**Endless lashing strap with ratchet buckle, 50 mm**

**Who needs it and why**
- Hauliers and warehouse crews who bundle pipes, timber and crates, or tie them to a pallet or truck bed.
- They want one strap that goes round the load and back into its own buckle, with no hooks to lose. One person tightens it by hand, wearing gloves.

**Goals and targets**
- Rated 25 kN in straight pull, without yielding; breaks at no less than 50 kN (EN 12195-2).
- Still works normally after a proof pull of 31.25 kN.
- A hand force of 500 N gives at least 3,000 N in the band.
- Each full handle stroke takes in at least 20 mm of band once it grips.
- Lets go of 5 kN of tension with no more than 300 N on the handle.
- Any release catch needs no more than 40 N.
- Cannot open by itself in transit; opening takes a second, deliberate action.
- Goes round loads of up to 4.5 m girth.

**Size and mass**
- Band 50 mm wide, to suit the edge protectors in use.
- Buckle folded: at most 280 mm long and 120 mm wide.
- At least 85 mm of clear grip for a gloved hand.
- Buckle at most 1.5 kg.

**Environment**
- Outdoors: rain, road salt, grit. No maintenance.

**Volume and maker**
- 200,000 a year.
- The maker is a metal-pressing shop with a sewing room. Its largest press gives 200 tonnes, and its tape line handles lengths of up to 6 m.

**Not for**
- Lifting.

## Design

**What the pull does to a ratchet**

Two load cases matter. In transit the band pulls 25 kN from spool to anchor, and the ratchet must stop the spool turning. I take the pull at 22 mm from the spool's axis, so the torque is 25 kN x 22 mm = 550 N m. In tightening, the hand puts 500 N on the handle. The first case sizes spool, wheels, holding pawl and frame; the second sizes the handle.

**Length of the handle**

Without friction, 3,000 N at 22 mm needs 3,000 x 22 / 500 = 132 mm of handle, which leaves nothing for friction or a thicker winding. A 240 mm handle would fold to about 283 mm, over the limit. A 203 mm one would give only 3.1 kN before friction on a full spool, where the band pulls at 33 mm. I choose 230 mm: 500 x 230 / 33 = 3.5 kN there before friction, 5.2 kN at 22 mm, and about 274 mm folded.

**Two wheels, eleven teeth**

A wheel stands outside each cheek of the frame, so each carries 275 N m, or about 12 kN on one tooth. The flat of the tooth is about 3.3 mm deep after its tip is rounded, and 4.5 mm wide: roughly 800 MPa. A single wheel of this size would see 1,600 MPa, above the yield of about 1,400 MPa of 42CrMo4 at 50 HRC.

The tips stand at 25 mm radius and the pawl seats at 21 mm. Eleven teeth give 14.3 mm of pitch at the tips, room for a 4 mm pawl, a 5 mm land and a sloping back. Fifteen teeth would leave 10.5 mm, and almost no slope.

A stroke gains three teeth, or 98 degrees. Even on the bare spool that is 24 mm of band (1.71 rad x 14.25 mm); two teeth would give only 16 mm. The stop at 341 degrees lets the spool turn about 5 degrees further, so that the holding pawl falls in despite play.

**A spool in two halves**

A solid slotted shaft would need a long slot machined in every piece. Two identical half-rounds leave the slot between them, and D-holes in the wheels both space and drive them. They make a 25 mm spool with a 5.5 mm slot for 3.5 mm webbing.

In the worst position one half takes the whole pull. Between cheek centres 55 mm apart the moment is 25 kN x (55/4 - 50/8) mm = 188 N m; over about 203 mm³ that is some 920 MPa, against a yield near 1,260 MPa at 45 HRC.

**A frame that ties spool to anchor**

Two loose side plates would need cross-ties and could skew. One folded channel keeps both cheeks parallel, 52 mm apart, and its web carries the seat for the pawl's spring. It is C45, 3 mm thick, hardened to 45 HRC. Frame and arms together weigh about 0.58 kg, so 4 mm sheet for both would add 0.19 kg, more than the 0.16 kg of slack in mass.

The anchor is an M12 bolt 104 mm from the spool. On each cheek it presses with a nominal 12.5 kN / (12 x 3) mm² = 350 MPa. A hardened tube, 18 x 2.5 mm, fills the sewn eye and takes most of the bending: at most 169 N m / 417 mm³ = 405 MPa. The bolt takes the rest, and the shear. It is 80 mm long, as one of 70 mm would end flush with its locking nut.

**Holding, driving and letting go**

The holding pawl is a flat plate sliding in slots in both cheeks, so tooth load passes straight into the frame without a pivot pin. It is 4 mm thick because the load lies outboard of the cheek and twists its noses; 3 mm would be less than half as stiff.

The drive pawl slides in the handle arms and ends in a finger loop. It also rides on the cheeks' rims, which are shaped as its programme: a notch for shut, a stop for the working stroke and a detent for open. Leaving either notch or passing the stop needs the loop pulled.

Beyond the stop, cams on the arms push the holding pawl out to 26.5 mm radius, 1.5 mm clear of the tips. At 5 kN the teeth press with 4.8 kN; friction of 0.15 on two faces resists with 1.44 kN. The ramp climbs at 38 degrees, and the same friction on it adds 9: 1.44 kN x tan 47° x 23 / 230 = 154 N at the grip. A lift to 28 mm would need a 43-degree ramp and, on a full spool, 282 N, only 6% under the limit. With the handle shut, lugs on the arms stand 2 mm behind the holding pawl, which needs 4 mm to leave the teeth.

**Grip and width**

The arms stand 68 mm apart at the spool and crank outward to a 94 mm grip. With arms, dome and rivet head the buckle is 108 mm wide.

**Webbing**

Woven polyester stretches little and stands wet. I use the full 6 m of the tape line. The sewn overlap takes about 0.1 m and three full turns on the spool about 0.9 m, which leaves 5 m round the load. Seven zigzag rows between two cross seams close the eye.

**Made by the hundred thousand**

- Frame, arms, pawls and wheels are stamped. The frame is folded soft with 4.5 mm inside radii, which stretches the outer fibre by 25%, and hardened afterwards. I estimate 130 tonnes for its forming. A 4 mm frame would need 6 mm radii for the same stretch and up to 130 x (4/3)² = 231 tonnes, so it may have to be formed in two strokes on the 200-tonne press. Cheek holes are pierced after folding, so they line up. Teeth and D-holes come from one piloted strip, so both wheels are in phase when fitted the same way round; half a turn apart, they would be half a tooth out.
- Spool halves are cropped and cold formed, then cross-drilled.
- Brace and grip pin are cold-headed in soft C10C, so their ends can be riveted.
- The grip is moulded in polypropylene, with draft in its bore.
- Springs are coiled and formed from spring wire.
- Steel pieces get about 10 microns of zinc; hardened ones are baked after plating.
- Bought: M12 x 80 bolt of class 10.9, locking nut, two 4 x 32 split pins, thread.

**Order of assembly**

1. Sew eye and label; slide in the spacer.
2. Set brace and drive pawl between the arms, add grip and grip pin, rivet, and hook in the drive spring.
3. Hook the holding pawl sideways into the frame, and slip its spring on the tail.
4. Put the handle astride the frame, and slip the wheels between cheeks and arms, with their teeth in line.
5. Push in both spool halves, and fit the split pins.
6. Bolt on the strap without pinching the cheeks.

**Check against the brief**

- 25 kN without yielding: missed locally. I expect the cheeks to yield at the edge of the pawl's slot and in the valley above it, though not through a section. Pressure from the inner wraps may also make a spool edge yield. The frame needs thicker sheet and the spool blunter edges; the local stresses at 25 kN on a full spool must be worked out to size both. The bolt stands 10 mm beyond its nut, which leaves room for thicker cheeks.
- 50 kN break: missed on a full spool; to be tested, for webbing and seam too. I estimate that the ratchet lets go at 49 to 53 kN, so there is no reserve. A fuller spool raises the torque and lowers this, to about 49 x 22 / 33 = 33 kN when full, so slack must be pulled out by hand first. Wheels and holding pawl must also be made stronger, until the ratchet holds 50 kN on a full spool: 50 x 33 = 1,650 N m, against 49 x 22 = 1,078 N m now. This costs mass, and cheeks and spool must be checked at the same pull and torque.
- 31.25 kN proof: to be tested; I expect small dents in the teeth. On a full spool these would see 800 x 31.25 / 25 x 33 / 22 = 1,500 MPa, above their yield, so the stronger wheels and pawl must come first.
- 3,000 N from 500 N: to be tested. At 22 mm it is 5.2 kN before friction; on a full spool, at 33 mm, it is 3.5 kN, which leaves 14% for friction.
- 20 mm a stroke: met, 24 mm.
- Release at 300 N: to be tested on a full spool with salt and grit. I estimate 154 N at 22 mm and 154 x 33 / 22 = 231 N on a full spool, on an assumed friction of 0.15.
- Catch at 40 N: to be tested; estimated at about 10 N.
- Cannot open by itself: met when fully shut, as the loop must be pulled; not shown when latched short of shut (see below).
- Girth 4.5 m: met, 5 m.
- Band 50 mm wide: met, 50 mm.
- Folded size: met, 274 x 108 mm. The stronger frame and ratchet may add at most 6 mm to the length. They widen only the spool end, now 88 mm, so the 108 mm over the grip can stay.
- Grip: met, 94 mm.
- Mass: estimated at 1.34 kg; to be weighed. The stronger frame and ratchet must share the 0.16 kg left, which may not be enough. Their mass must be worked out along with their sizes, and other pieces lightened if it runs over.
- Salt and grit: to be tested. Nothing is sealed, and the bores are plain bearings with 0.3 mm of play all round.

Three more points, of which the last two stay open. At the very start of a full stroke the drive pawl still rests on the foot of the shut notch's ramp, and engages about 2.6 mm of tooth instead of 3.3 mm. The holding pawl's recess is 50 mm wide, the same as the webbing, so a full winding can brush its noses; it must be widened toward the cheeks, which are 52 mm apart. And if a slack strap leaves that pawl on a tooth top, the handle latches 8 degrees short of shut. There the lugs stand nearly 5 mm behind the pawl, too far to keep it in the teeth once it drops, so the notch's ledge or the lugs must be redrawn.

The model below still has the weaker frame, spool and ratchet, and the handle latch that can catch short of shut. All four hold up its release, because a load could come loose.

design.py (build123d, millimetres) builds the pieces and their assembly, and ends with product, the parts list, where each made piece names the folder of its shop programs.

FILE: design.py
"""Endless ratchet strap, 50 mm, for 5000 daN round a load and 2500 daN in straight pull.


In the buckle X runs along the spool, Y from the bolt to the grip and Z toward the web.
Angles are measured round the spool, from Y toward Z; tightening turns the spool that way."""
from math import acos, asin, atan2, cos, degrees, radians, sin, sqrt, tan

from build123d import *


T, BEND_R = 3, 4.5                      # sheet of frame, arms and drive pawl; inside radius of bends
CORNER_R = 1.5
PLAY = 0.3                              # on each side of a wheel, a pawl and the spool
SLOT_W = T + 2 * PLAY

# Spool and wheels
SPOOL_D, SPOOL_L, SPOOL_SLOT, SPOOL_EDGE_R = 25, 88, 5.5, 2
SPOOL_ANGLE = 121                       # where the webbing slot points
TEETH, TIP_R, WHEEL_T = 11, 25, 4.5
ROOT_R, TOOTH_LAND, GULLET_R, KEY_PLAY = 21, 5, 1.5, 0.2        # the holding pawl's square noses come down to ROOT_R, over a round gullet
PIN_HOLE_D, PIN_D, PIN_EYE_D, PIN_LEGS, PIN_SPREAD = 4, 3.7, 7.4, (36, 32), 85  # split pin ISO 1234 4 x 32

# Frame
CLEAR_W = 52                            # takes 50 mm webbing
WEB_TOP, WEB_FRONT, WEB_BACK, TONGUE_Y, TONGUE_W = 26.5, -29, -82, -26, 30
FOLD_R, CREASE_R = BEND_R + T, BEND_R   # each shoulder is two folds with a crease between them; radii on the outer face
FOLD_ANGLE = 55                         # leaves the crease shallow and round
RUN_OUT, VALLEY_R = 45, 2.5             # the shoulders fall at this slope into the valley before the ears
WEB_HOLE_D, WEB_HOLE_Y = 10, -39
TAB_W, TAB_L, RELIEF_W, FLARE_Y = 19, 15.5, 9, -70
BOLT_Y, BOLT_Z, BOLT_HOLE_D, EAR_R, EAR_END = -103.5, 8.5, 13, 16, -89.5
RIM_START, RIM_TOP = (-24, 21.5), 28
RIM_R = 21.7                            # the drive pawl reaches the teeth where the rim is this low
LOCK_FLOOR_R, LOCK_LEDGE_R, LOCK_R = 24.5, 26.2, 28     # the notch that holds the handle shut
SHUT_ANGLE, LOCK_END, LOCK_RAMP_END = 199, 216, 236
AJAR_ANGLE = 207                        # the notch's ledge holds it here while the holding pawl stands on a tooth
STOP_R, STOP_ANGLE = 30.5, 341          # ends the working stroke; set back so that the third tooth passes the holding pawl despite all play
DETENT_R, HORN_R = 26, 33               # the notch that holds the handle in release; its horn stops even the fully pulled pawl

# Holding pawl and its spring
HOLD_ANGLE, HOLD_T = 171, 4             # thicker than the other sheets, as its noses carry the lashing from the teeth to the cheeks
HOLD_SLOT = (18, 63)                    # from and to this far from the spool's axis; its end spares the spring
HOLD_W, HOLD_WING, SEAT_R = 78, 28.5, 70
HOLD_RECESS, RECESS_R = 14, 3
TAIL_W, HOLD_L = 9, 51.5                # the round-ended tail stays in the seat when the pawl holds
COIL_WIRE, COIL_D, COIL_TURNS, COIL_FREE = 0.9, 13, 3.5, 26

# Handle, with Y through the grip
HANDLE_ANGLE, HANDLE_L = -6.5, 230
HUB_TOP, HUB_R, ARM_END_R = 25.5, 19.5, 10.5
CAM_R, CAM_START, CAM_TOP, CAM_END = 26.5, 136, 177, 199                  # one even ramp lifts the holding pawl in release, only beyond the stop
LUG_R, LUG_TIP, WAIST = 51.5, (50, -24), (97, -9.5)
CRANK_Y, CRANK_R = (95, 155), 10
BRACE_AT, BRACE_D, BRACE_END_D, BRACE_HEAD_D, BRACE_HOLLOW = (72, 4), 8, 5.5, 8, (3, 2.5)
DOME_D, DOME_H, DOME_RIM = 20, 6.5, 1
GRIP_PIN_D, GRIP_END_D, GRIP_HEAD_D, GRIP_HOLLOW = 11, 7, 10, (4, 3)
GRIP_NECK_D = 11.4                      # fills a hole that the pin's knurl can pass
HEAD_H, RIVET_PLAY = 1.8, 0.2
GRIP_L, GRIP_W, GRIP_H, GRIP_CORNER_R, GRIP_CROWN = 94, 22.5, 20, 7, 1.3
RIBS, RIB_W, RIB_H, RIB_TAPER, RIB_EDGE_R, FINGER_WAVE = 17, 5.2, 2, 1, 1.5, (1.2, 0.6, 0, 0.6)
GRIP_SWELL = 1.5                        # toward the palm, in the middle
BADGE_L, BADGE_W = 32, 13
PANEL_L, PANEL_W, PANEL_BOW, PANEL_DEPTH = 27, 7, 1.5, 0.4              # sunk in the badge field
GRIP_SEAT_L, PRESS_FIT, DRAFT = 16, 0.1, 0.5

# Drive pawl and its spring
DRIVE_ANGLE, DRIVE_SLOT = 10.8, (19.5, 63.5)
DRIVE_W, DRIVE_WING, DRIVE_RECESS = 80, 32, 17
LOOP_W, LOOP_LEG_W, LOOP_START, LOOP_DIP, LOOP_L, LOOP_RISE, LOOP_BAR = 58, 6.5, 35, 9, 37, 70, 6.5
SHOULDER_L = 11                         # the legs' roots slide between the arms, so that the pawl cannot cock
EYELET_Y, EYELET_L = 26, 15
DIMPLE_D, DIMPLE_H, DIMPLE_Y = 4, 1.4, (11, 26)
WIRE_D, WIRE_BEND_R, WIRE_TIP, WIRE_TIP_X, WIRE_TIP_ANGLE = 1.4, 2.9, 11, -4, 150
WIRE_COIL_R, WIRE_COIL_Y, WIRE_TURNS, WIRE_PITCH = 5.5, 59, 3, 1.5
WIRE_TOP_Z = -4.1                       # the coil lies clear under the dipping legs of the engaged pawl
WIRE_HOOK_Y, WIRE_HOOK_TAIL = 47.5, 8

# Anchor: bolt ISO 4014 M12 x 80 of class 10.9, locking nut DIN 985 M12
BOLT_D, BOLT_PITCH, BOLT_L, BOLT_THREAD_L, BOLT_AF, BOLT_HEAD_H = 12, 1.75, 80, 30, 18, 7.5
HEX_CHAMFER, POINT_L = (1.5, 1.1), 0.6
NUT_AF, NUT_H, NUT_COLLAR_D, NUT_TOP = 19, 8.3, 18, 12
SPACER_D, SPACER_WALL = 18, 2.5         # carries the eye's pull to the bolt's ends

STRAP_W, STRAP_T = 50, 3.5
EYE_PLAY, THROAT_Y, THROAT_R = 0.1, 26, 6
SEAM_R, SEAM_TURN, SEAM_RUN = 60, 28, 78
LEAD_RUN, LEAD_TURN = 96, 71
EDGE_R, KINK_R = STRAP_W, 4
ROLL_R, ROLL_TURNS, ROLL_REST = 96, 11, 138             # whole turns, and degrees more
ROLL_PITCH = 4.3
END_IN, END_RISE, END_OVER = 90, 74, 84
END_LEAN, END_ARCH, END_ARCH_R = 34, 49, 240
LABEL_W, LABEL_L, LABEL_T, LABEL_TUCK = 38, 80, 0.2, 12
THREAD_D, STITCH_ROWS, STITCH_PITCH, STITCH_START = 1, 7, 7, 8
STITCH_W, STITCHES = 2.5, 16            # unbroken zigzags
TILT = 18.7                             # the right arm just clears the strap's free end

BORE_D = SPOOL_D + 2 * PLAY
HOLD_SLOT_W = HOLD_T + 2 * PLAY
CHEEK_X = CLEAR_W / 2
WHEEL_X = CHEEK_X + T + PLAY
ARM_X = WHEEL_X + WHEEL_T + PLAY
GUIDE_X = ARM_X - PLAY
PIN_X = ARM_X + T + PLAY + PIN_D / 2
SHOULDER = FOLD_R + (FOLD_R + CREASE_R) * (sin(radians(FOLD_ANGLE)) - cos(radians(FOLD_ANGLE)))    # as wide as it is high
FOLD_Z = WEB_TOP - SHOULDER             # where the shoulders meet the cheeks
TAB_ANGLE = HOLD_ANGLE - 90             # the seat stands square to the holding pawl
TAB_Z = WEB_TOP - T - BEND_R
TAB_Y = (SEAT_R - BEND_R - TAB_Z * sin(radians(HOLD_ANGLE))) / cos(radians(HOLD_ANGLE))
TAB_AT = Pos(0, TAB_Y, TAB_Z) * Rot(TAB_ANGLE, 0, 0) * Pos(0, 0, BEND_R) * Rot(0, 0, 180)
PITCH = 360 / TEETH
OPEN_ANGLE = HANDLE_ANGLE + DRIVE_ANGLE
COIL_L = SEAT_R - CAM_R - HOLD_WING
WIRE_CLEAR = (T + WIRE_D) / 2 + 0.1     # from the middle of a sheet to a wire that lies on it
WIRE_COIL_AT = Vector(-ARM_X - T / 2 + WIRE_CLEAR + WIRE_COIL_R, WIRE_COIL_Y)
WIRE_LOW_Z = WIRE_TOP_Z - WIRE_TURNS * WIRE_PITCH


def polar(r, angle, side=0):
    """The point at radius r that lies `side` beside the ray at this angle."""
    return Vector(sqrt(r * r - side * side), side).rotate(Axis.Z, angle)


def ramp(start, end):
    """An arc that rises evenly from one (radius, angle) to another."""
    return ThreePointArc(polar(*start), polar((start[0] + end[0]) / 2, (start[1] + end[1]) / 2), polar(*end))


def round_corners(sketch, points, radius):
    fillet([sketch.vertices().sort_by_distance(Vector(p))[0] for p in points], radius)


def mirrored(half):
    """The corners (x, y, radius) of an outline that is symmetric about Y."""
    return [*half, *((-x, y, r) for x, y, r in reversed(half))]


def outline(corners):
    with BuildSketch() as face:
        with BuildLine():
            FilletPolyline([c[:2] for c in corners], radius=[c[2] for c in corners], close=True)
        make_face()
    return face.sketch


def band(line, thickness):
    """The section of a sheet that lies to the left of a line of straights and arcs."""
    def left(curve, s):
        return curve @ s + (curve % s).rotate(Axis.Z, 90) * thickness

    path = Wire(line.edges())
    with BuildSketch() as section:
        with BuildLine():
            add(path)
            for e in path.edges():
                Line(left(e, 0), left(e, 1)) if e.geom_type == GeomType.LINE else ThreePointArc(left(e, 0), left(e, 0.5), left(e, 1))
            for s in (0, 1):
                Line(path @ s, left(path, s))
        make_face()
    return section.sketch


def pawl_slot(angle, reach, width):
    with Locations(polar(sum(reach) / 2, angle)):
        RectangleRounded(reach[1] - reach[0], width, 1, rotation=angle, mode=Mode.SUBTRACT)


def cheek_profile():
    side, low = SLOT_W / 2, BOLT_Z - EAR_R
    horn, ear = polar(HORN_R, OPEN_ANGLE, T / 2), (EAR_END, BOLT_Z + EAR_R)
    valleys = [(WEB_BACK - VALLEY_R, FOLD_Z), (RIM_START[0] - 1, FOLD_Z)]
    detent = [Vector(DETENT_R, s).rotate(Axis.Z, OPEN_ANGLE) for s in (T / 2, T / 2 - SLOT_W)]
    stop = [polar(STOP_R, OPEN_ANGLE, T / 2 - SLOT_W), polar(STOP_R, STOP_ANGLE, T / 2), polar(RIM_R, STOP_ANGLE, T / 2)]
    hump = [polar(RIM_R, LOCK_RAMP_END), polar(LOCK_R, LOCK_END), polar(LOCK_R, AJAR_ANGLE, side)]
    ledge = [polar(LOCK_LEDGE_R, angle, side) for angle in (AJAR_ANGLE, SHUT_ANGLE)]
    lock = [Vector(LOCK_FLOOR_R, s).rotate(Axis.Z, SHUT_ANGLE) for s in (side, -side)]
    heel = lock[1] + polar(1, SHUT_ANGLE) * ((low - lock[1].Y) / sin(radians(SHUT_ANGLE)))
    with BuildSketch() as cheek:
        with BuildLine():
            Polyline((BOLT_Y, ear[1]), ear, *valleys, RIM_START)
            ThreePointArc(RIM_START, (0, RIM_TOP), horn)
            Polyline(horn, *detent, stop[0])
            RadiusArc(stop[0], stop[1], STOP_R)
            Line(stop[1], stop[2])
            RadiusArc(stop[2], hump[0], RIM_R)
            ramp((RIM_R, LOCK_RAMP_END), (LOCK_R, LOCK_END))
            RadiusArc(hump[1], hump[2], LOCK_R)
            Polyline(hump[2], *ledge, *lock, heel, (BOLT_Y, low))
            ThreePointArc((BOLT_Y, low), (BOLT_Y - EAR_R, BOLT_Z), (BOLT_Y, ear[1]))
        make_face()
        round_corners(cheek, [ear, hump[0], heel, RIM_START], 2 * CORNER_R)
        round_corners(cheek, valleys, VALLEY_R)
        round_corners(cheek, [hump[1]], CORNER_R)
        round_corners(cheek, [horn, *stop, hump[2]], 0.5)
        round_corners(cheek, ledge + lock, PLAY)
        Circle(BORE_D / 2, mode=Mode.SUBTRACT)
        with Locations((BOLT_Y, BOLT_Z)):
            Circle(BOLT_HOLE_D / 2, mode=Mode.SUBTRACT)
        pawl_slot(HOLD_ANGLE, HOLD_SLOT, HOLD_SLOT_W)
    return cheek.sketch


def shoulder_section():
    """From the right cheek over both folds to the web."""
    with BuildLine() as outside:
        fold = JernArc((CHEEK_X + T, FOLD_Z), (0, 1), FOLD_R, FOLD_ANGLE)
        crease = JernArc(fold @ 1, fold % 1, CREASE_R, 90 - 2 * FOLD_ANGLE)
        JernArc(crease @ 1, crease % 1, FOLD_R, FOLD_ANGLE)
    return band(outside, T)


def shoulder_side():
    """Seen along the spool, a shoulder runs out into the cheek's edge at both ends."""
    top, low = WEB_TOP + 1, FOLD_Z - 1
    back, front = WEB_BACK - VALLEY_R, WEB_FRONT + VALLEY_R
    return outline([(back, low, 0), (back, FOLD_Z, 0), (WEB_BACK, FOLD_Z, VALLEY_R), (WEB_BACK + (top - FOLD_Z) / tan(radians(RUN_OUT)), top, 0),
                    (WEB_FRONT, top, 0), (WEB_FRONT, FOLD_Z, CORNER_R), (front, FOLD_Z, 0), (front, low, 0)])


def web_plan():
    root, r, edge = TAB_W / 2, RELIEF_W / 2, CHEEK_X + 2 * T
    with BuildSketch() as web:
        add(outline(mirrored([(TONGUE_W / 2, TONGUE_Y, 2), (TONGUE_W / 2 + 3, WEB_FRONT, 2), (CHEEK_X - T, WEB_FRONT, 0), (CHEEK_X - T, TONGUE_Y, 0), (edge, TONGUE_Y, 0),
                              (edge, EAR_END, 0), (root + RELIEF_W, FLARE_Y, 10), (root + RELIEF_W, TAB_Y, 0)])))
        with Locations((-root - r, TAB_Y), (root + r, TAB_Y)):
            Circle(r, mode=Mode.SUBTRACT)
        with Locations((0, WEB_HOLE_Y)):
            Circle(WEB_HOLE_D / 2, mode=Mode.SUBTRACT)
    return web.sketch


def tab_profile():
    """The spring seat, with Y running down from the end of its bend."""
    pawl_y = (Vector(TAB_Y, TAB_Z).rotate(Axis.Z, -HOLD_ANGLE)).Y
    with BuildSketch() as tab:
        add(outline(mirrored([(TAB_W / 2, 0, 0), (TAB_W / 2, TAB_L, 2)])))
        with Locations((0, abs(pawl_y))):
            RectangleRounded(TAIL_W + 2 * PLAY, HOLD_SLOT_W, 0.5, mode=Mode.SUBTRACT)
    return tab.sketch


def make_frame():
    with BuildPart() as frame:
        extrude(Plane.XZ * shoulder_section(), -BOLT_Y, dir=(0, -1, 0))
        extrude(Plane.YZ * shoulder_side(), CHEEK_X + 2 * T, both=True, mode=Mode.INTERSECT)
        with BuildSketch(Plane.XY.offset(WEB_TOP)):
            Rectangle(CHEEK_X + T - SHOULDER, -BOLT_Y, align=(Align.MIN, Align.MAX))
        extrude(amount=-T)
        extrude(web_plan(), 2 * WEB_TOP, both=True, mode=Mode.INTERSECT)
        with BuildSketch(Plane.YZ.offset(CHEEK_X)):
            add(cheek_profile())
        extrude(amount=T)
        mirror(about=Plane.YZ)
        with BuildSketch(Plane.XZ.offset(-TAB_Y)):
            with Locations((0, WEB_TOP - T / 2)):
                Rectangle(TAB_W, T)
        revolve(axis=Axis((0, TAB_Y, TAB_Z), (1, 0, 0)), revolution_arc=TAB_ANGLE)
        with BuildSketch(TAB_AT):
            add(tab_profile())
        extrude(amount=T)
    return frame.part


def arm_profile(left):
    """Seen along the spool. The edge before the lug shuts onto the holding pawl's wing."""
    top, end = (0, HUB_TOP), [(HANDLE_L, -ARM_END_R), (HANDLE_L, ARM_END_R)]
    cam = [polar(CAM_R, CAM_START), polar(CAM_R, CAM_TOP), polar(HUB_R, CAM_END)]
    edge = [polar(r, DRIVE_ANGLE + HOLD_ANGLE - SHUT_ANGLE, HOLD_T / 2) for r in (HUB_R, LUG_R)]
    with BuildSketch() as arm:
        with BuildLine():
            hub = RadiusArc(cam[0], cam[1], -CAM_R)
            TangentArc(cam[0], top, tangent=-(hub % 0))
            ramp((CAM_R, CAM_TOP), (HUB_R, CAM_END))
            RadiusArc(cam[2], edge[0], -HUB_R)
            Polyline(*edge, LUG_TIP, WAIST, end[0])
            ThreePointArc(end[0], (HANDLE_L + ARM_END_R, 0), end[1])
            Line(end[1], top)
        make_face()
        round_corners(arm, [WAIST], 30)
        round_corners(arm, cam[1:], 3)
        round_corners(arm, edge[:1], 2)
        round_corners(arm, [edge[1], LUG_TIP], 0.9)
        Circle(BORE_D / 2, mode=Mode.SUBTRACT)
        pawl_slot(DRIVE_ANGLE, DRIVE_SLOT, SLOT_W)
        for at, d in ((BRACE_AT, BRACE_END_D), ((HANDLE_L, 0), GRIP_END_D if left else GRIP_NECK_D)):
            with Locations(at):
                Circle((d + RIVET_PLAY) / 2, mode=Mode.SUBTRACT)
        if left:        # the drive spring's hook bears on its rear side
            with Locations(Vector(WIRE_HOOK_Y - PLAY, WIRE_LOW_Z).rotate(Axis.Z, DRIVE_ANGLE)):
                Circle(SLOT_W / 2, mode=Mode.SUBTRACT)
    return arm.sketch


def make_arm(left):
    with BuildPart() as arm:
        with BuildSketch(Plane.YZ.offset(ARM_X)):
            add(arm_profile(left))
        extrude(amount=GRIP_L / 2)
        with BuildLine(mode=Mode.PRIVATE) as crank:
            FilletPolyline((GRIP_L / 2, HANDLE_L + 2 * ARM_END_R), (GRIP_L / 2, CRANK_Y[1]), (ARM_X, CRANK_Y[0]), (ARM_X, -2 * CAM_R), radius=[CRANK_R, CRANK_R + T])
        extrude(band(crank, T), 2 * CAM_R, both=True, mode=Mode.INTERSECT)
    return arm.part


def make_right_arm():
    return make_arm(left=False)


def make_left_arm():
    return mirror(make_arm(left=True), Plane.YZ)


def spool_section(grow=0):
    with BuildSketch() as half:
        Circle(SPOOL_D / 2 + grow)
        split(bisect_by=Plane.XZ.offset(grow - SPOOL_SLOT / 2), keep=Keep.BOTTOM)
        fillet(half.vertices(), SPOOL_EDGE_R + grow)
    return half.sketch


def make_spool_half():
    with BuildPart() as half:
        with BuildSketch(Plane.YZ):
            add(spool_section())
        extrude(amount=SPOOL_L / 2, both=True)
        with Locations((-PIN_X, 0), (PIN_X, 0)):
            Hole(PIN_HOLE_D / 2)
    return half.part


def make_ratchet_wheel():
    """A gap lies at the holding pawl; each steep face is parallel to this pawl when it bears, and a broad land backs it up."""
    face = HOLD_T / 2 + 0.1
    foot, root = Vector(ROOT_R, -HOLD_T / 2), Vector(ROOT_R, face)
    tip, heel = polar(TIP_R, 0, face), polar(TIP_R, 0, face + TOOTH_LAND)
    slope = degrees(asin(GULLET_R / (face + HOLD_T / 2 - GULLET_R)))
    with BuildLine() as tooth:
        gullet = JernArc(root, (-1, 0), GULLET_R, 90 + slope)
        Line(gullet @ 1, foot)
        Polyline(root, tip, heel)
        ramp(*((p.length, degrees(atan2(p.Y, p.X))) for p in (heel, foot.rotate(Axis.Z, PITCH))))
    with BuildPart() as wheel:
        with BuildSketch() as disc:
            turns = [HOLD_ANGLE - SPOOL_ANGLE + k * PITCH for k in range(TEETH)]
            make_face([e.rotate(Axis.Z, turn) for turn in turns for e in tooth.edges()])
            round_corners(disc, [p.rotate(Axis.Z, turn) for turn in turns for p in (tip, heel)], 0.5)
            with PolarLocations(0, 2):
                add(spool_section(KEY_PLAY), mode=Mode.SUBTRACT)
        extrude(amount=WHEEL_T)
    return wheel.part


def make_split_pin():
    """Along Y, with both legs bent over the spool."""
    r, gap, bend, neck = PIN_D / 2, 0.05, 2.2, SPOOL_D / 2
    eye = PIN_EYE_D / 2 - r
    flare = degrees(asin(sqrt(1 - ((bend + gap) / (bend + eye)) ** 2)))
    with BuildPart() as pin:
        with BuildLine():
            shank = Line((gap, neck + 0.3), (gap, -neck))
            a = JernArc(shank @ 1, shank % 1, bend, flare)
            b = JernArc(a @ 1, a % 1, eye, -180 - 2 * flare)
            c = JernArc(b @ 1, b % 1, bend, flare)
            back = Line(c @ 1, (-gap, neck + 0.3))
            for start, turn, leg in zip((shank @ 0, back @ 1), (-PIN_SPREAD, PIN_SPREAD), PIN_LEGS):
                arc = JernArc(start, (0, 1), bend, turn)
                PolarLine(arc @ 1, leg - shank.length - arc.length, direction=arc % 1)
        with BuildSketch(Plane.XZ):
            with Locations(Pos(gap, 0) * Rot(0, 0, -90)):
                Circle(r - gap, arc_size=180, align=None)
        sweep()
    return pin.part


def holding_plate():
    with BuildSketch() as plate:
        add(outline(mirrored([(CHEEK_X - 1, HOLD_RECESS, RECESS_R), (CHEEK_X - 1, 0, 1), (HOLD_W / 2, 0, CORNER_R), (HOLD_W / 2, HOLD_WING, CORNER_R),
                              (TAIL_W / 2, HOLD_WING, 1), (TAIL_W / 2, HOLD_L - TAIL_W / 2, 0)])))
        with Locations((0, HOLD_L - TAIL_W / 2)):
            Circle(TAIL_W / 2)
    return plate.sketch


def make_holding_pawl():
    with BuildPart() as pawl:
        extrude(holding_plate(), HOLD_T / 2, both=True)
    return pawl.part


def make_holding_spring():
    with BuildPart() as spring:
        with BuildSketch():
            Circle(COIL_D / 2)
            Circle(COIL_D / 2 - COIL_WIRE, mode=Mode.SUBTRACT)
        extrude(amount=COIL_L)
    return spring.part


def drive_plate():
    with BuildSketch() as plate:
        add(outline(mirrored([(CHEEK_X, DRIVE_RECESS, CORNER_R), (CHEEK_X, 0, 0.6), (DRIVE_W / 2, 0, CORNER_R), (DRIVE_W / 2, DRIVE_WING, CORNER_R),
                              (GUIDE_X, DRIVE_WING, 0.6), (GUIDE_X, LOOP_START, 0)])))
        with Locations((0, EYELET_Y)):
            SlotOverall(EYELET_L, SLOT_W, mode=Mode.SUBTRACT)
    return plate.sketch

def loop_legs():
    """The shoulders and the legs beside the opening for the fingers, with Y running on from the end of the first bend."""
    inner, outer = LOOP_W / 2 - LOOP_LEG_W, LOOP_W / 2
    return outline(mirrored([(GUIDE_X, 0, 0), (GUIDE_X, SHOULDER_L, CORNER_R), (outer, SHOULDER_L, 3), (outer, LOOP_L, 0), (inner, LOOP_L, 0),
                             (inner, T + 0.2, 3)]))     # the opening starts a sheet's thickness from the bend


def finger_bar():
    """The raised end of the loop, with Y running up from the end of its bend."""
    inner, outer, gusset = LOOP_W / 2 - LOOP_LEG_W, LOOP_W / 2, CORNER_R + 0.5
    return outline(mirrored([(inner, gusset, CORNER_R), (inner, 0, 0), (outer, 0, 0), (outer, gusset + LOOP_BAR, 6)]))


def dimples():
    return [(s * (GUIDE_X - DIMPLE_D / 2), y) for s in (-1, 1) for y in DIMPLE_Y]

def make_drive_pawl():
    with BuildPart() as pawl:
        with BuildSketch():
            add(drive_plate())
        extrude(amount=T / 2, both=True)
        with BuildLine(mode=Mode.PRIVATE):
            dip = JernArc((LOOP_START, -T / 2), (1, 0), BEND_R, -LOOP_DIP)
            run = PolarLine(dip @ 1, LOOP_L, -LOOP_DIP)
            rise = JernArc(run @ 1, run % 1, BEND_R + T, LOOP_RISE)
        extrude(Plane.YZ * band(dip, T), GUIDE_X, both=True)
        with BuildSketch(Pos(0, *tuple(dip @ 1)[:2]) * Rot(-LOOP_DIP, 0, 0)):
            add(loop_legs())
        extrude(amount=T)
        for side in (-1, 1):
            extrude(Plane.YZ.offset(side * (LOOP_W - LOOP_LEG_W) / 2) * band(rise, T), LOOP_LEG_W / 2, both=True)
        with BuildSketch(Pos(0, *tuple(rise @ 1)[:2]) * Rot(LOOP_RISE - LOOP_DIP, 0, 0)):
            add(finger_bar())
        extrude(amount=T)
        with Locations(dimples()):      # half-sheared pegs guide the wings between the arms
            with Locations((0, 0, (T + DIMPLE_H) / 2)):
                Cylinder(DIMPLE_D / 2, DIMPLE_H)
            with Locations((0, 0, (DIMPLE_H - T) / 2)):
                Cylinder(DIMPLE_D / 2, DIMPLE_H, mode=Mode.SUBTRACT)
    return pawl.part


def spring_legs():
    """The corners of the drive spring's legs, from coil to tip. Pulling the pawl back winds the coil tighter.

    The short one is cranked through the left arm and runs on; the long one hooks up through the pawl's eyelet and turns back."""
    def root(corner, side):
        reach = Vector(corner.X, corner.Y) - WIRE_COIL_AT
        return WIRE_COIL_AT + (reach.normalized() * WIRE_COIL_R).rotate(Axis.Z, side * degrees(acos(WIRE_COIL_R / reach.length))) + (0, 0, corner.Z)

    inside, outside = (Vector(-ARM_X - T / 2 + s * WIRE_CLEAR, WIRE_HOOK_Y, WIRE_LOW_Z) for s in (1, -1))
    under, over = (Vector(WIRE_TIP_X, DETENT_R + EYELET_Y - (SLOT_W - WIRE_D) / 2, z) for z in (WIRE_TOP_Z, WIRE_CLEAR))
    return [(root(inside, 1), inside, outside, outside - (0, WIRE_HOOK_TAIL)), (root(under, -1), under, over, over + polar(WIRE_TIP, WIRE_TIP_ANGLE))]


def make_drive_spring():
    wall = WIRE_D / 2 + 0.02
    with BuildPart() as spring:
        with BuildSketch(Plane(WIRE_COIL_AT + (0, 0, WIRE_LOW_Z - wall))):      # the close-wound coil
            Circle(WIRE_COIL_R + wall)
            Circle(WIRE_COIL_R - wall, mode=Mode.SUBTRACT)
        extrude(amount=2 * wall + WIRE_TOP_Z - WIRE_LOW_Z)
        for leg in spring_legs():
            with BuildLine():
                FilletPolyline(*leg, radius=WIRE_BEND_R)
            with BuildSketch(Plane(leg[0], z_dir=leg[1] - leg[0])):
                Circle(WIRE_D / 2)
            sweep()
    return spring.part


def make_rivet(length, d, end_d, head_d, hollow):
    """A shouldered rod along Z whose hollow ends are rolled over outside the arms."""
    top = length / 2 + T + HEAD_H
    with BuildPart() as rod:
        Cylinder(d / 2, length)
        Cylinder(end_d / 2, 2 * top)
        with Locations((0, 0, top - HEAD_H / 2), (0, 0, HEAD_H / 2 - top)):
            Cylinder(head_d / 2, HEAD_H)
        fillet(rod.edges().group_by(Axis.Z)[0] + rod.edges().group_by(Axis.Z)[-1], HEAD_H - 0.4)
        with Locations(Plane.XY.offset(top), -Plane.XY.offset(-top)):
            Hole(hollow[0] / 2, hollow[1])
    return rod.part


def make_brace():
    return make_rivet(2 * ARM_X, BRACE_D, BRACE_END_D, BRACE_HEAD_D, BRACE_HOLLOW)


def grip_pin_top():
    """From the neck in the right arm to the rim of the dome, as (r, z)."""
    seat = GRIP_L / 2 + T
    return [(GRIP_PIN_D / 2, GRIP_L / 2), (GRIP_NECK_D / 2, GRIP_L / 2), (GRIP_NECK_D / 2, seat), (DOME_D / 2, seat), (DOME_D / 2, seat + DOME_RIM)]


def make_grip_pin():
    """A long rivet: its dome bears on the right arm, its tail is rolled over outside the left one."""
    crown = (0, GRIP_L / 2 + T + DOME_H)
    with BuildPart() as pin:
        add(make_rivet(GRIP_L, GRIP_PIN_D, GRIP_END_D, GRIP_HEAD_D, GRIP_HOLLOW))
        split(bisect_by=Plane.XY, keep=Keep.BOTTOM)
        with BuildSketch(Plane.XZ):
            with BuildLine():
                Polyline(crown, (0, 0), (GRIP_PIN_D / 2, 0), *grip_pin_top())
                TangentArc(crown, grip_pin_top()[-1], tangent=(1, 0))
            make_face()
        revolve(axis=Axis.Z)
    return pin.part


def grip_section(inset=0, wave=0, swell=0):
    """A rounded square with crowned flanks; the flank toward the spool swells between the fingers."""
    front, back, top = -GRIP_W / 2 + inset - wave, GRIP_W / 2 - inset + swell, GRIP_H / 2 - inset
    with BuildSketch() as section:
        with BuildLine():
            a = ThreePointArc((back - GRIP_CROWN, -top), (back, 0), (back - GRIP_CROWN, top))
            b = ThreePointArc((front + GRIP_CROWN, top), (front, 0), (front + GRIP_CROWN, -top))
            Line(a @ 1, b @ 0)
            Line(b @ 1, a @ 0)
        make_face()
        fillet(section.vertices(), GRIP_CORNER_R - inset)
    return section.sketch


def grip_bore():
    """One half of the bore: a tight seat on the pin's knurl in the middle, and draft from there to the end."""
    r, flare = (GRIP_PIN_D - PRESS_FIT) / 2, (GRIP_L - GRIP_SEAT_L) / 2 * tan(radians(DRAFT))
    with BuildPart() as bore:
        with BuildSketch():
            Polygon((0, 0), (GRIP_L / 2, 0), (GRIP_L / 2, r + PRESS_FIT + flare), (GRIP_SEAT_L / 2 + 1, r + PRESS_FIT), (GRIP_SEAT_L / 2, r), (0, r), align=None)
        revolve(axis=Axis.X)
    return bore.part


def grip_rib(k):
    """The k-th rib from the middle."""
    x = k * (GRIP_L - RIB_W) / (RIBS - 1)
    with BuildPart() as rib:
        with BuildSketch(Plane.YZ.offset(x)):
            add(grip_section(wave=FINGER_WAVE[k % len(FINGER_WAVE)], swell=GRIP_SWELL * (1 - (k / (RIBS // 2)) ** 2)))
        extrude(amount=RIB_W / 2, both=True)
        for end in (0, -1):
            flank = rib.faces().filter_by(Axis.X).sort_by(Axis.X)[end]
            chamfer(flank.edges(), 2 * RIB_H, RIB_TAPER, reference=flank)
        fillet([e for e in rib.edges() if abs(abs(e.center().X - x) - RIB_W / 2 + RIB_TAPER) < 0.01], RIB_EDGE_R)
    return rib.part


def make_grip():
    with BuildPart() as grip:
        with BuildSketch(Plane.YZ):
            add(grip_section(inset=RIB_H))
        extrude(amount=GRIP_L / 2)
        add([grip_rib(k) for k in range(RIBS // 2 + 1)])
        with BuildSketch(Plane.XY.offset(GRIP_H / 2 + 0.1)):
            RectangleRounded(BADGE_L, BADGE_W, 2)
        extrude(amount=-2 * RIB_H, taper=-3)
        with BuildSketch(Plane.XY.offset(GRIP_H / 2 + 0.1)):
            with BuildLine():
                bows = [SagittaArc((-s * PANEL_L / 2, s * PANEL_W / 2), (s * PANEL_L / 2, s * PANEL_W / 2), PANEL_BOW) for s in (1, -1)]
                Line(bows[0] @ 1, bows[1] @ 0)
                Line(bows[1] @ 1, bows[0] @ 0)
            make_face()
        extrude(amount=-PANEL_DEPTH, mode=Mode.SUBTRACT)
        split(bisect_by=Plane.YZ)
        add(grip_bore(), mode=Mode.SUBTRACT)
        mirror(about=Plane.YZ)
    return grip.part


def make_spacer():
    with BuildPart() as tube:
        Cylinder(SPACER_D / 2, CLEAR_W)
        Hole(SPACER_D / 2 - SPACER_WALL)
    return tube.part


def hexagon(flats, height):
    with BuildPart() as head:
        with BuildSketch():
            RegularPolygon(flats / 2, 6, major_radius=False)
        extrude(amount=height)
        with BuildSketch(Plane.XZ):
            r, (reach, drop) = flats / 2, HEX_CHAMFER
            Polygon((0, 0), (r, 0), (r + reach, drop), (r + reach, height - drop), (r, height), (0, height), align=None)
        revolve(axis=Axis.Z, mode=Mode.INTERSECT)
    return head.part


def make_bolt():
    with BuildPart() as bolt:
        add(hexagon(BOLT_AF, BOLT_HEAD_H))
        Cylinder(BOLT_D / 2, BOLT_L, align=(Align.CENTER, Align.CENTER, Align.MAX))
        chamfer(bolt.edges().sort_by(Axis.Z)[0], POINT_L)
    return bolt.part


def make_nut():
    with BuildPart() as nut:
        add(hexagon(NUT_AF, NUT_H))
        Cylinder(NUT_COLLAR_D / 2, NUT_TOP, align=(Align.CENTER, Align.CENTER, Align.MIN))
        fillet(nut.edges().sort_by(Axis.Z)[-1], 1.5)
        Hole(BOLT_D / 2)
    return nut.part


SEAM_AT = Pos(-SEAM_R, THROAT_Y) * Rot(0, 0, SEAM_TURN) * Pos(SEAM_R, 0)
LABEL_AT = SEAM_AT * Pos(0, SEAM_RUN - LABEL_TUCK + LABEL_L / 2, STRAP_T)
TAIL_AT = SEAM_AT * Pos(0, SEAM_RUN, 1.5 * STRAP_T + LABEL_T) * Rot(0, 0, 180)


def make_label():
    with BuildPart() as label:
        with BuildSketch():
            RectangleRounded(LABEL_W, LABEL_L, 1)
        extrude(amount=LABEL_T)
    return label.part


def seam_line(side, start, run):
    """A line along the sewn overlap, this far right of its middle, from `start` degrees into its curve to `run` beyond it."""
    with BuildLine() as line:
        curve = CenterArc((-SEAM_R, THROAT_Y), SEAM_R + side, start, SEAM_TURN - start)
        PolarLine(curve @ 1, run, direction=curve % 1)
    return Wire(line.edges())


def make_stitching():
    """Rows of zigzag stitches between two cross seams."""
    middle = seam_line(0, STITCH_START, SEAM_RUN - LABEL_TUCK / 2)
    outer, bar = (STITCH_ROWS - 1) * STITCH_PITCH / 2, THREAD_D / middle.length

    def at(along, side):
        return middle @ along + (middle % along).rotate(Axis.Z, -90) * side

    with BuildPart() as seam:
        with BuildSketch():
            for row in range(STITCH_ROWS):
                holes = [(k / STITCHES, row * STITCH_PITCH - outer + (-1) ** k * STITCH_W / 2) for k in range(STITCHES + 1)]
                Polygon(*(at(s, x + THREAD_D / 2) for s, x in holes), *(at(s, x - THREAD_D / 2) for s, x in reversed(holes)), align=None)
            for s in (0, 1 - bar):
                Polygon(*(at(s + k * bar, side * (outer + STITCH_W)) for k, side in ((0, -1), (0, 1), (1, 1), (1, -1))), align=None)
        extrude(amount=THREAD_D / 2)
    return seam.part


def strap_course():
    """From the sewn tail to the free end: a straight is its length, a bend is (side, angle, radius).

    The side is counted in degrees round the strap from the face that lies up at the tail."""
    up, right, down, left = 0, 90, 180, 270
    eye_r = SPACER_D / 2 + EYE_PLAY + STRAP_T / 2

    def flank(z, side):
        """Slope and length of the straight from a layer at this height to the eye's top (1) or underside (-1)."""
        reach, offset = Vector(THROAT_Y, EAR_R - z - THROAT_R), THROAT_R + side * eye_r
        return degrees(atan2(reach.Y, reach.X) + asin(offset / reach.length)), sqrt(reach.length ** 2 - offset ** 2)

    (rise, upper), (fall, lower) = flank(TAIL_AT.position.Z, 1), flank(STRAP_T / 2, -1)
    bow = degrees(acos((STRAP_W / 2 + EDGE_R - STRAP_T / 2 - KINK_R) / (2 * EDGE_R)))
    eye = [SEAM_RUN, (right, SEAM_TURN, SEAM_R), (up, rise, THROAT_R), upper, (down, rise + 90, eye_r), (down, 90 - fall, eye_r), lower, (down, fall, THROAT_R)]
    lead = [(right, SEAM_TURN, SEAM_R), LEAD_RUN, (left, LEAD_TURN, EDGE_R), (down, 90, KINK_R), (left, 90 - bow, EDGE_R), (up, 180, KINK_R), (right, bow, EDGE_R)]
    coil = [(down, angle, ROLL_R - k * ROLL_PITCH / 2) for k, angle in enumerate([180] * 2 * ROLL_TURNS + [ROLL_REST])]
    end = [(down, END_IN, KINK_R), (right, END_RISE, EDGE_R), (up, END_OVER, KINK_R), (up - END_LEAN, END_ARCH, END_ARCH_R)]
    return eye + lead + coil + end


def make_webbing():
    at = TAIL_AT
    with BuildPart() as strap:
        for move in strap_course():
            with BuildSketch(at * Rot(-90, 0, 0)):
                Rectangle(STRAP_W, STRAP_T)
            if isinstance(move, tuple):
                side, angle, radius = move
                centre = Rot(0, side, 0) * Pos(0, 0, radius)
                revolve(axis=(at * centre).x_axis, revolution_arc=angle)
                at = at * centre * Rot(angle, 0, 0) * centre.inverse()
            else:
                extrude(amount=move)
                at = at * Pos(0, move)
    return strap.part


if __name__ == "__main__":
    bolt_at = Pos(0, BOLT_Y, BOLT_Z)
    frame = Pos(0, 0, EAR_R) * Rot(TILT, 0, 0) * bolt_at.inverse()
    handle = frame * Rot(HANDLE_ANGLE, 0, 0)
    spool = frame * Rot(SPOOL_ANGLE, 0, 0)
    hold = frame * Rot(HOLD_ANGLE, 0, 0)
    drive = handle * Rot(DRIVE_ANGLE, 0, 0)
    across = Location(Plane.YZ)
    half, wheel, pin = make_spool_half(), make_ratchet_wheel(), make_split_pin()
    assembly = Compound(children=[
        Location() * make_webbing(),  # Webbing-1
        LABEL_AT * make_label(),  # Label-1
        Pos(0, 0, 2 * STRAP_T + LABEL_T) * make_stitching(),  # Stitching-1
        frame * make_frame(),  # Frame-1
        frame * bolt_at * across * make_spacer(),  # Spacer-1
        frame * bolt_at * Pos(-CHEEK_X - T, 0, 0) * Rot(0, -90, 0) * make_bolt(),  # Bolt-1
        frame * bolt_at * Pos(CHEEK_X + T, 0, 0) * across * make_nut(),  # Nut-1
        hold * Pos(0, CAM_R, 0) * make_holding_pawl(),  # Holding pawl-1
        hold * Pos(0, SEAT_R, 0) * Rot(90, 0, 0) * make_holding_spring(),  # Holding spring-1
        *[spool * Rot(a, 0, 0) * half for a in (0, 180)],  # Spool half
        *[spool * Pos(x, 0, 0) * across * wheel for x in (-GUIDE_X, WHEEL_X)],  # Ratchet wheel
        *[spool * Pos(x, 0, 0) * across * Rot(0, 0, 180) * pin for x in (-PIN_X, PIN_X)],  # Split pin
        handle * make_left_arm(),  # Left arm-1
        handle * make_right_arm(),  # Right arm-1
        handle * Pos(0, *BRACE_AT) * across * make_brace(),  # Brace-1
        handle * Pos(0, HANDLE_L, 0) * across * make_grip_pin(),  # Grip pin-1
        handle * Pos(0, HANDLE_L, 0) * make_grip(),  # Grip-1
        drive * Pos(0, DETENT_R, 0) * make_drive_pawl(),  # Drive pawl-1
        drive * make_drive_spring(),  # Drive spring-1
    ])

    def point(place, *xyz):
        return list((place * Pos(*xyz)).position)

    def way(place, *xyz):
        return list((place * Pos(*xyz)).position - place.position)

    LASHING_N, HAND_N, WOUND_R = 25000, 500, 22
    X, OVER = [1, 0, 0], 155
    shut, stroke = round(SHUT_ANGLE - OPEN_ANGLE - 360, 1), 3 * PITCH
    pull, push = DRIVE_SLOT[1] - PLAY - DRIVE_WING - DETENT_R, HOLD_SLOT[1] - PLAY - HOLD_WING - CAM_R     # each pawl goes back to the round corners of its slots
    back = HOLD_ANGLE + 2 * PITCH + degrees((HOLD_T - T) / 2 / TIP_R) - OPEN_ANGLE - 360      # the drive pawl drops behind its first tooth here
    ahead, beside, dodge = HOLD_SLOT[0] + PLAY - CAM_R, (TAB_W + COIL_D) / 2 + 1, HOLD_L - (HOLD_SLOT[1] - HOLD_SLOT[0]) + 2      # the holding pawl's way in
    made = {"Frame": "steel C45", "Left arm": "steel C45", "Right arm": "steel C45", "Holding pawl": "alloy steel 42CrMo4", "Drive pawl": "steel C45",
            "Ratchet wheel": "alloy steel 42CrMo4", "Spool half": "alloy steel 42CrMo4", "Spacer": "steel C45", "Brace": "cold-heading steel C10C",
            "Grip pin": "cold-heading steel C10C", "Holding spring": "spring steel", "Drive spring": "spring steel", "Grip": "PP", "Webbing": "fabric", "Label": "fabric"}
    looks = {"Grip": "black plastic", "Grip pin": "blackened steel", "Webbing": "#2f9be0 fabric", "Label": "#c5e4f2 fabric"}     # the pin is black zinc
    pieces = {name: {"folder": name.lower().replace(" ", "_"), "material": material, "finish": looks.get(name, "zinc steel")} for name, material in made.items()}
    pieces["Brace"]["set"] = pieces["Grip pin"]["set"] = pieces["Drive spring"]["flexible"] = True
    pieces |= {
        "Bolt": {"bought": "hexagon bolt ISO 4014 M12 x 80, 10.9", "material": "steel", "finish": "zinc steel",
                 "threads": [{"male": True, "d": BOLT_D, "pitch": BOLT_PITCH, "from": [0, 0, BOLT_THREAD_L - BOLT_L], "to": [0, 0, -BOLT_L]}]},
        "Nut": {"bought": "DIN 985 M12 locking nut", "material": "steel", "finish": "zinc steel",
                "threads": [{"male": False, "d": BOLT_D, "pitch": BOLT_PITCH, "from": [0, 0, 0], "to": [0, 0, NUT_TOP]}]},
        "Split pin": {"bought": "split pin ISO 1234 4 x 32", "material": "steel", "finish": "zinc steel", "set": True},
        "Stitching": {"bought": "polyester sewing thread", "material": "fabric", "finish": "white fabric", "grams": 1}}
    product = {
        "name": "Endless ratchet strap 50 mm, 5000 daN",
        "yearly": 200000,
        "pieces": pieces,
        "bodies": {"strap": ["Webbing-1", "Label-1", "Stitching-1"],
                   "frame": ["Frame-1", "Spacer-1", "Bolt-1", "Nut-1", "Holding spring-1"],
                   "spool": ["Spool half-1", "Spool half-2", "Ratchet wheel-1", "Ratchet wheel-2", "Split pin-1", "Split pin-2"],
                   "handle": ["Left arm-1", "Right arm-1", "Brace-1", "Grip pin-1", "Grip-1", "Drive spring-1"],
                   "holding pawl": ["Holding pawl-1"], "drive pawl": ["Drive pawl-1"]},
        "joins": [["Brace-1", "Left arm-1", "stake"], ["Brace-1", "Right arm-1", "stake"], ["Grip pin-1", "Left arm-1", "stake"], ["Grip-1", "Grip pin-1", "press"],
                  ["Label-1", "Webbing-1", "sew"], ["Stitching-1", "Webbing-1", "sew"]],
        "joints": [
            {"name": "swivel", "type": "hinge", "on": "strap", "moves": "frame", "at": [0, 0, EAR_R], "axis": X, "range": [0, OVER], "holds_by": "hand"},
            {"name": "spool", "type": "hinge", "on": "frame", "moves": "spool", "at": point(frame), "axis": X},
            {"name": "handle", "type": "hinge", "on": "frame", "moves": "handle", "at": point(frame), "axis": X, "range": [shut, 0],
             "after": {"swivel": OVER}, "holds_by": ["Drive pawl-1", "Frame-1"]},
            {"name": "holding pawl", "type": "slide", "on": "frame", "moves": "holding pawl", "at": point(hold, 0, CAM_R, 0), "axis": way(hold, 0, 1, 0), "range": [ROOT_R - CAM_R, push]},
            {"name": "drive pawl", "type": "slide", "on": "handle", "moves": "drive pawl", "at": point(drive, 0, DETENT_R, 0), "axis": way(drive, 0, 1, 0), "range": [RIM_R - DETENT_R, pull]}],
        "stops": [{"joint": "handle", "at": 0, "between": ["Drive pawl-1", "Frame-1"]},
                  {"joint": "handle", "at": shut, "between": ["Right arm-1", "Holding pawl-1"]},
                  {"joint": "holding pawl", "at": push, "between": ["Holding pawl-1", "Frame-1"]},
                  {"joint": "drive pawl", "at": pull, "between": ["Drive pawl-1", "Right arm-1"]}],
        "followers": [{"joint": "holding pawl", "between": ["Holding pawl-1", "Ratchet wheel-2", "Right arm-1"], "toward": -1},
                      {"joint": "drive pawl", "between": ["Drive pawl-1", "Ratchet wheel-2", "Frame-1"], "toward": -1}],
        "springs": [{"copy": "Holding spring-1", "from": ["frame", point(hold, 0, SEAT_R, 0)], "to": ["holding pawl", point(hold, 0, SEAT_R - COIL_L, 0)]},
                    {"copy": "Drive spring-1", "from": ["handle", point(drive, *spring_legs()[0][-1])], "to": ["drive pawl", point(drive, *spring_legs()[1][-1])]}],

        "order": [
            {"group": "strap", "steps": [{"put": ["Webbing-1"]}, {"put": ["Label-1"], "from": way(SEAM_AT, 0, 1, 0), "travel": 15},
                                         {"put": ["Stitching-1"], "in_place": "threaded"}, {"put": ["Spacer-1"], "from": X, "travel": 60}]},
            {"group": "handle", "steps": [{"put": ["Left arm-1"]}, {"put": ["Brace-1"], "from": X, "travel": 15},
                                          {"put": ["Drive pawl-1"], "from": X, "travel": 15}, {"put": ["Right arm-1"], "from": X, "travel": 15},
                                          {"put": ["Grip-1"], "from": way(handle, 0, 0, 1), "travel": 30}, {"put": ["Grip pin-1"], "from": X, "travel": 110},
                                          # The spring's crank is threaded through the arm, and its hook is sprung into the eyelet
                                          {"put": ["Drive spring-1"], "from": way(drive, 0, 0, -1), "travel": 15}]},
            {"put": ["Frame-1"]},
            # The holding pawl is hooked in sideways through a cheek's slot; its recess lets the tail pass the slot's end
            {"put": ["Holding pawl-1"], "path": [way(hold, 0, ahead, 0), [beside, 0, 0], way(hold, 0, -dodge, 0), [beside + 2, 0, 0], way(hold, 0, dodge + 1, 0), [HOLD_W / 2 + 5, 0, 0]]},
            # Pushed forward, the tail is free of the seat. Beside the seat the spring slips on from behind, and is thumbed to the middle; the pawl slides with it
            {"put": ["Holding spring-1"], "aside": {"Holding pawl-1": way(hold, 0, ahead, 0)},
             "path": [way(hold, beside, 0, 0), way(hold, 0, COIL_L + 1, 0), way(hold, 0, 0, 1.5 * EAR_R + COIL_D)]},
            # Both pawls are held back against their springs until the spool is in
            {"put": ["@handle"], "from": way(drive, 0, 1, 0), "travel": 70},
            {"put": ["Ratchet wheel-1", "Ratchet wheel-2"], "from": way(frame, 0, 0, 1), "travel": 60},
            {"put": ["Spool half-1", "Spool half-2"], "from": X, "travel": 100},
            {"put": ["Split pin-1", "Split pin-2"], "from": way(spool, 0, 0, 1), "travel": 40},
            {"put": ["@strap"], "from": [0, -1, -0.5], "travel": 150},
            {"put": ["Bolt-1"], "from": [-1, 0, 0], "travel": 90},
            {"put": ["Nut-1"], "from": X, "travel": 30}],
        "show": [{"move": {"swivel": OVER}, "seconds": 1.3}, {"move": {"handle": back}, "seconds": 0.9},
                 {"move": {"handle": back + stroke, "spool": stroke}, "seconds": 0.9}, {"move": {"handle": back}, "seconds": 0.7},
                 {"move": {"handle": back + stroke, "spool": 2 * stroke}, "seconds": 0.9}, {"move": {"handle": shut + 12}, "seconds": 1.2}],

        # The rated pull runs from the spool's rear half through the cheeks to the bolt, not through the handle, and both wheels share its torque
        "spec": {"loads": [{"on": "Spool half-1", "newtons": LASHING_N, "way": way(frame, 0, 1, 0)}, {"joint": "spool", "newton_metres": LASHING_N * WOUND_R / 1000},
                           {"joint": "handle", "newtons": HAND_N}]},
    }
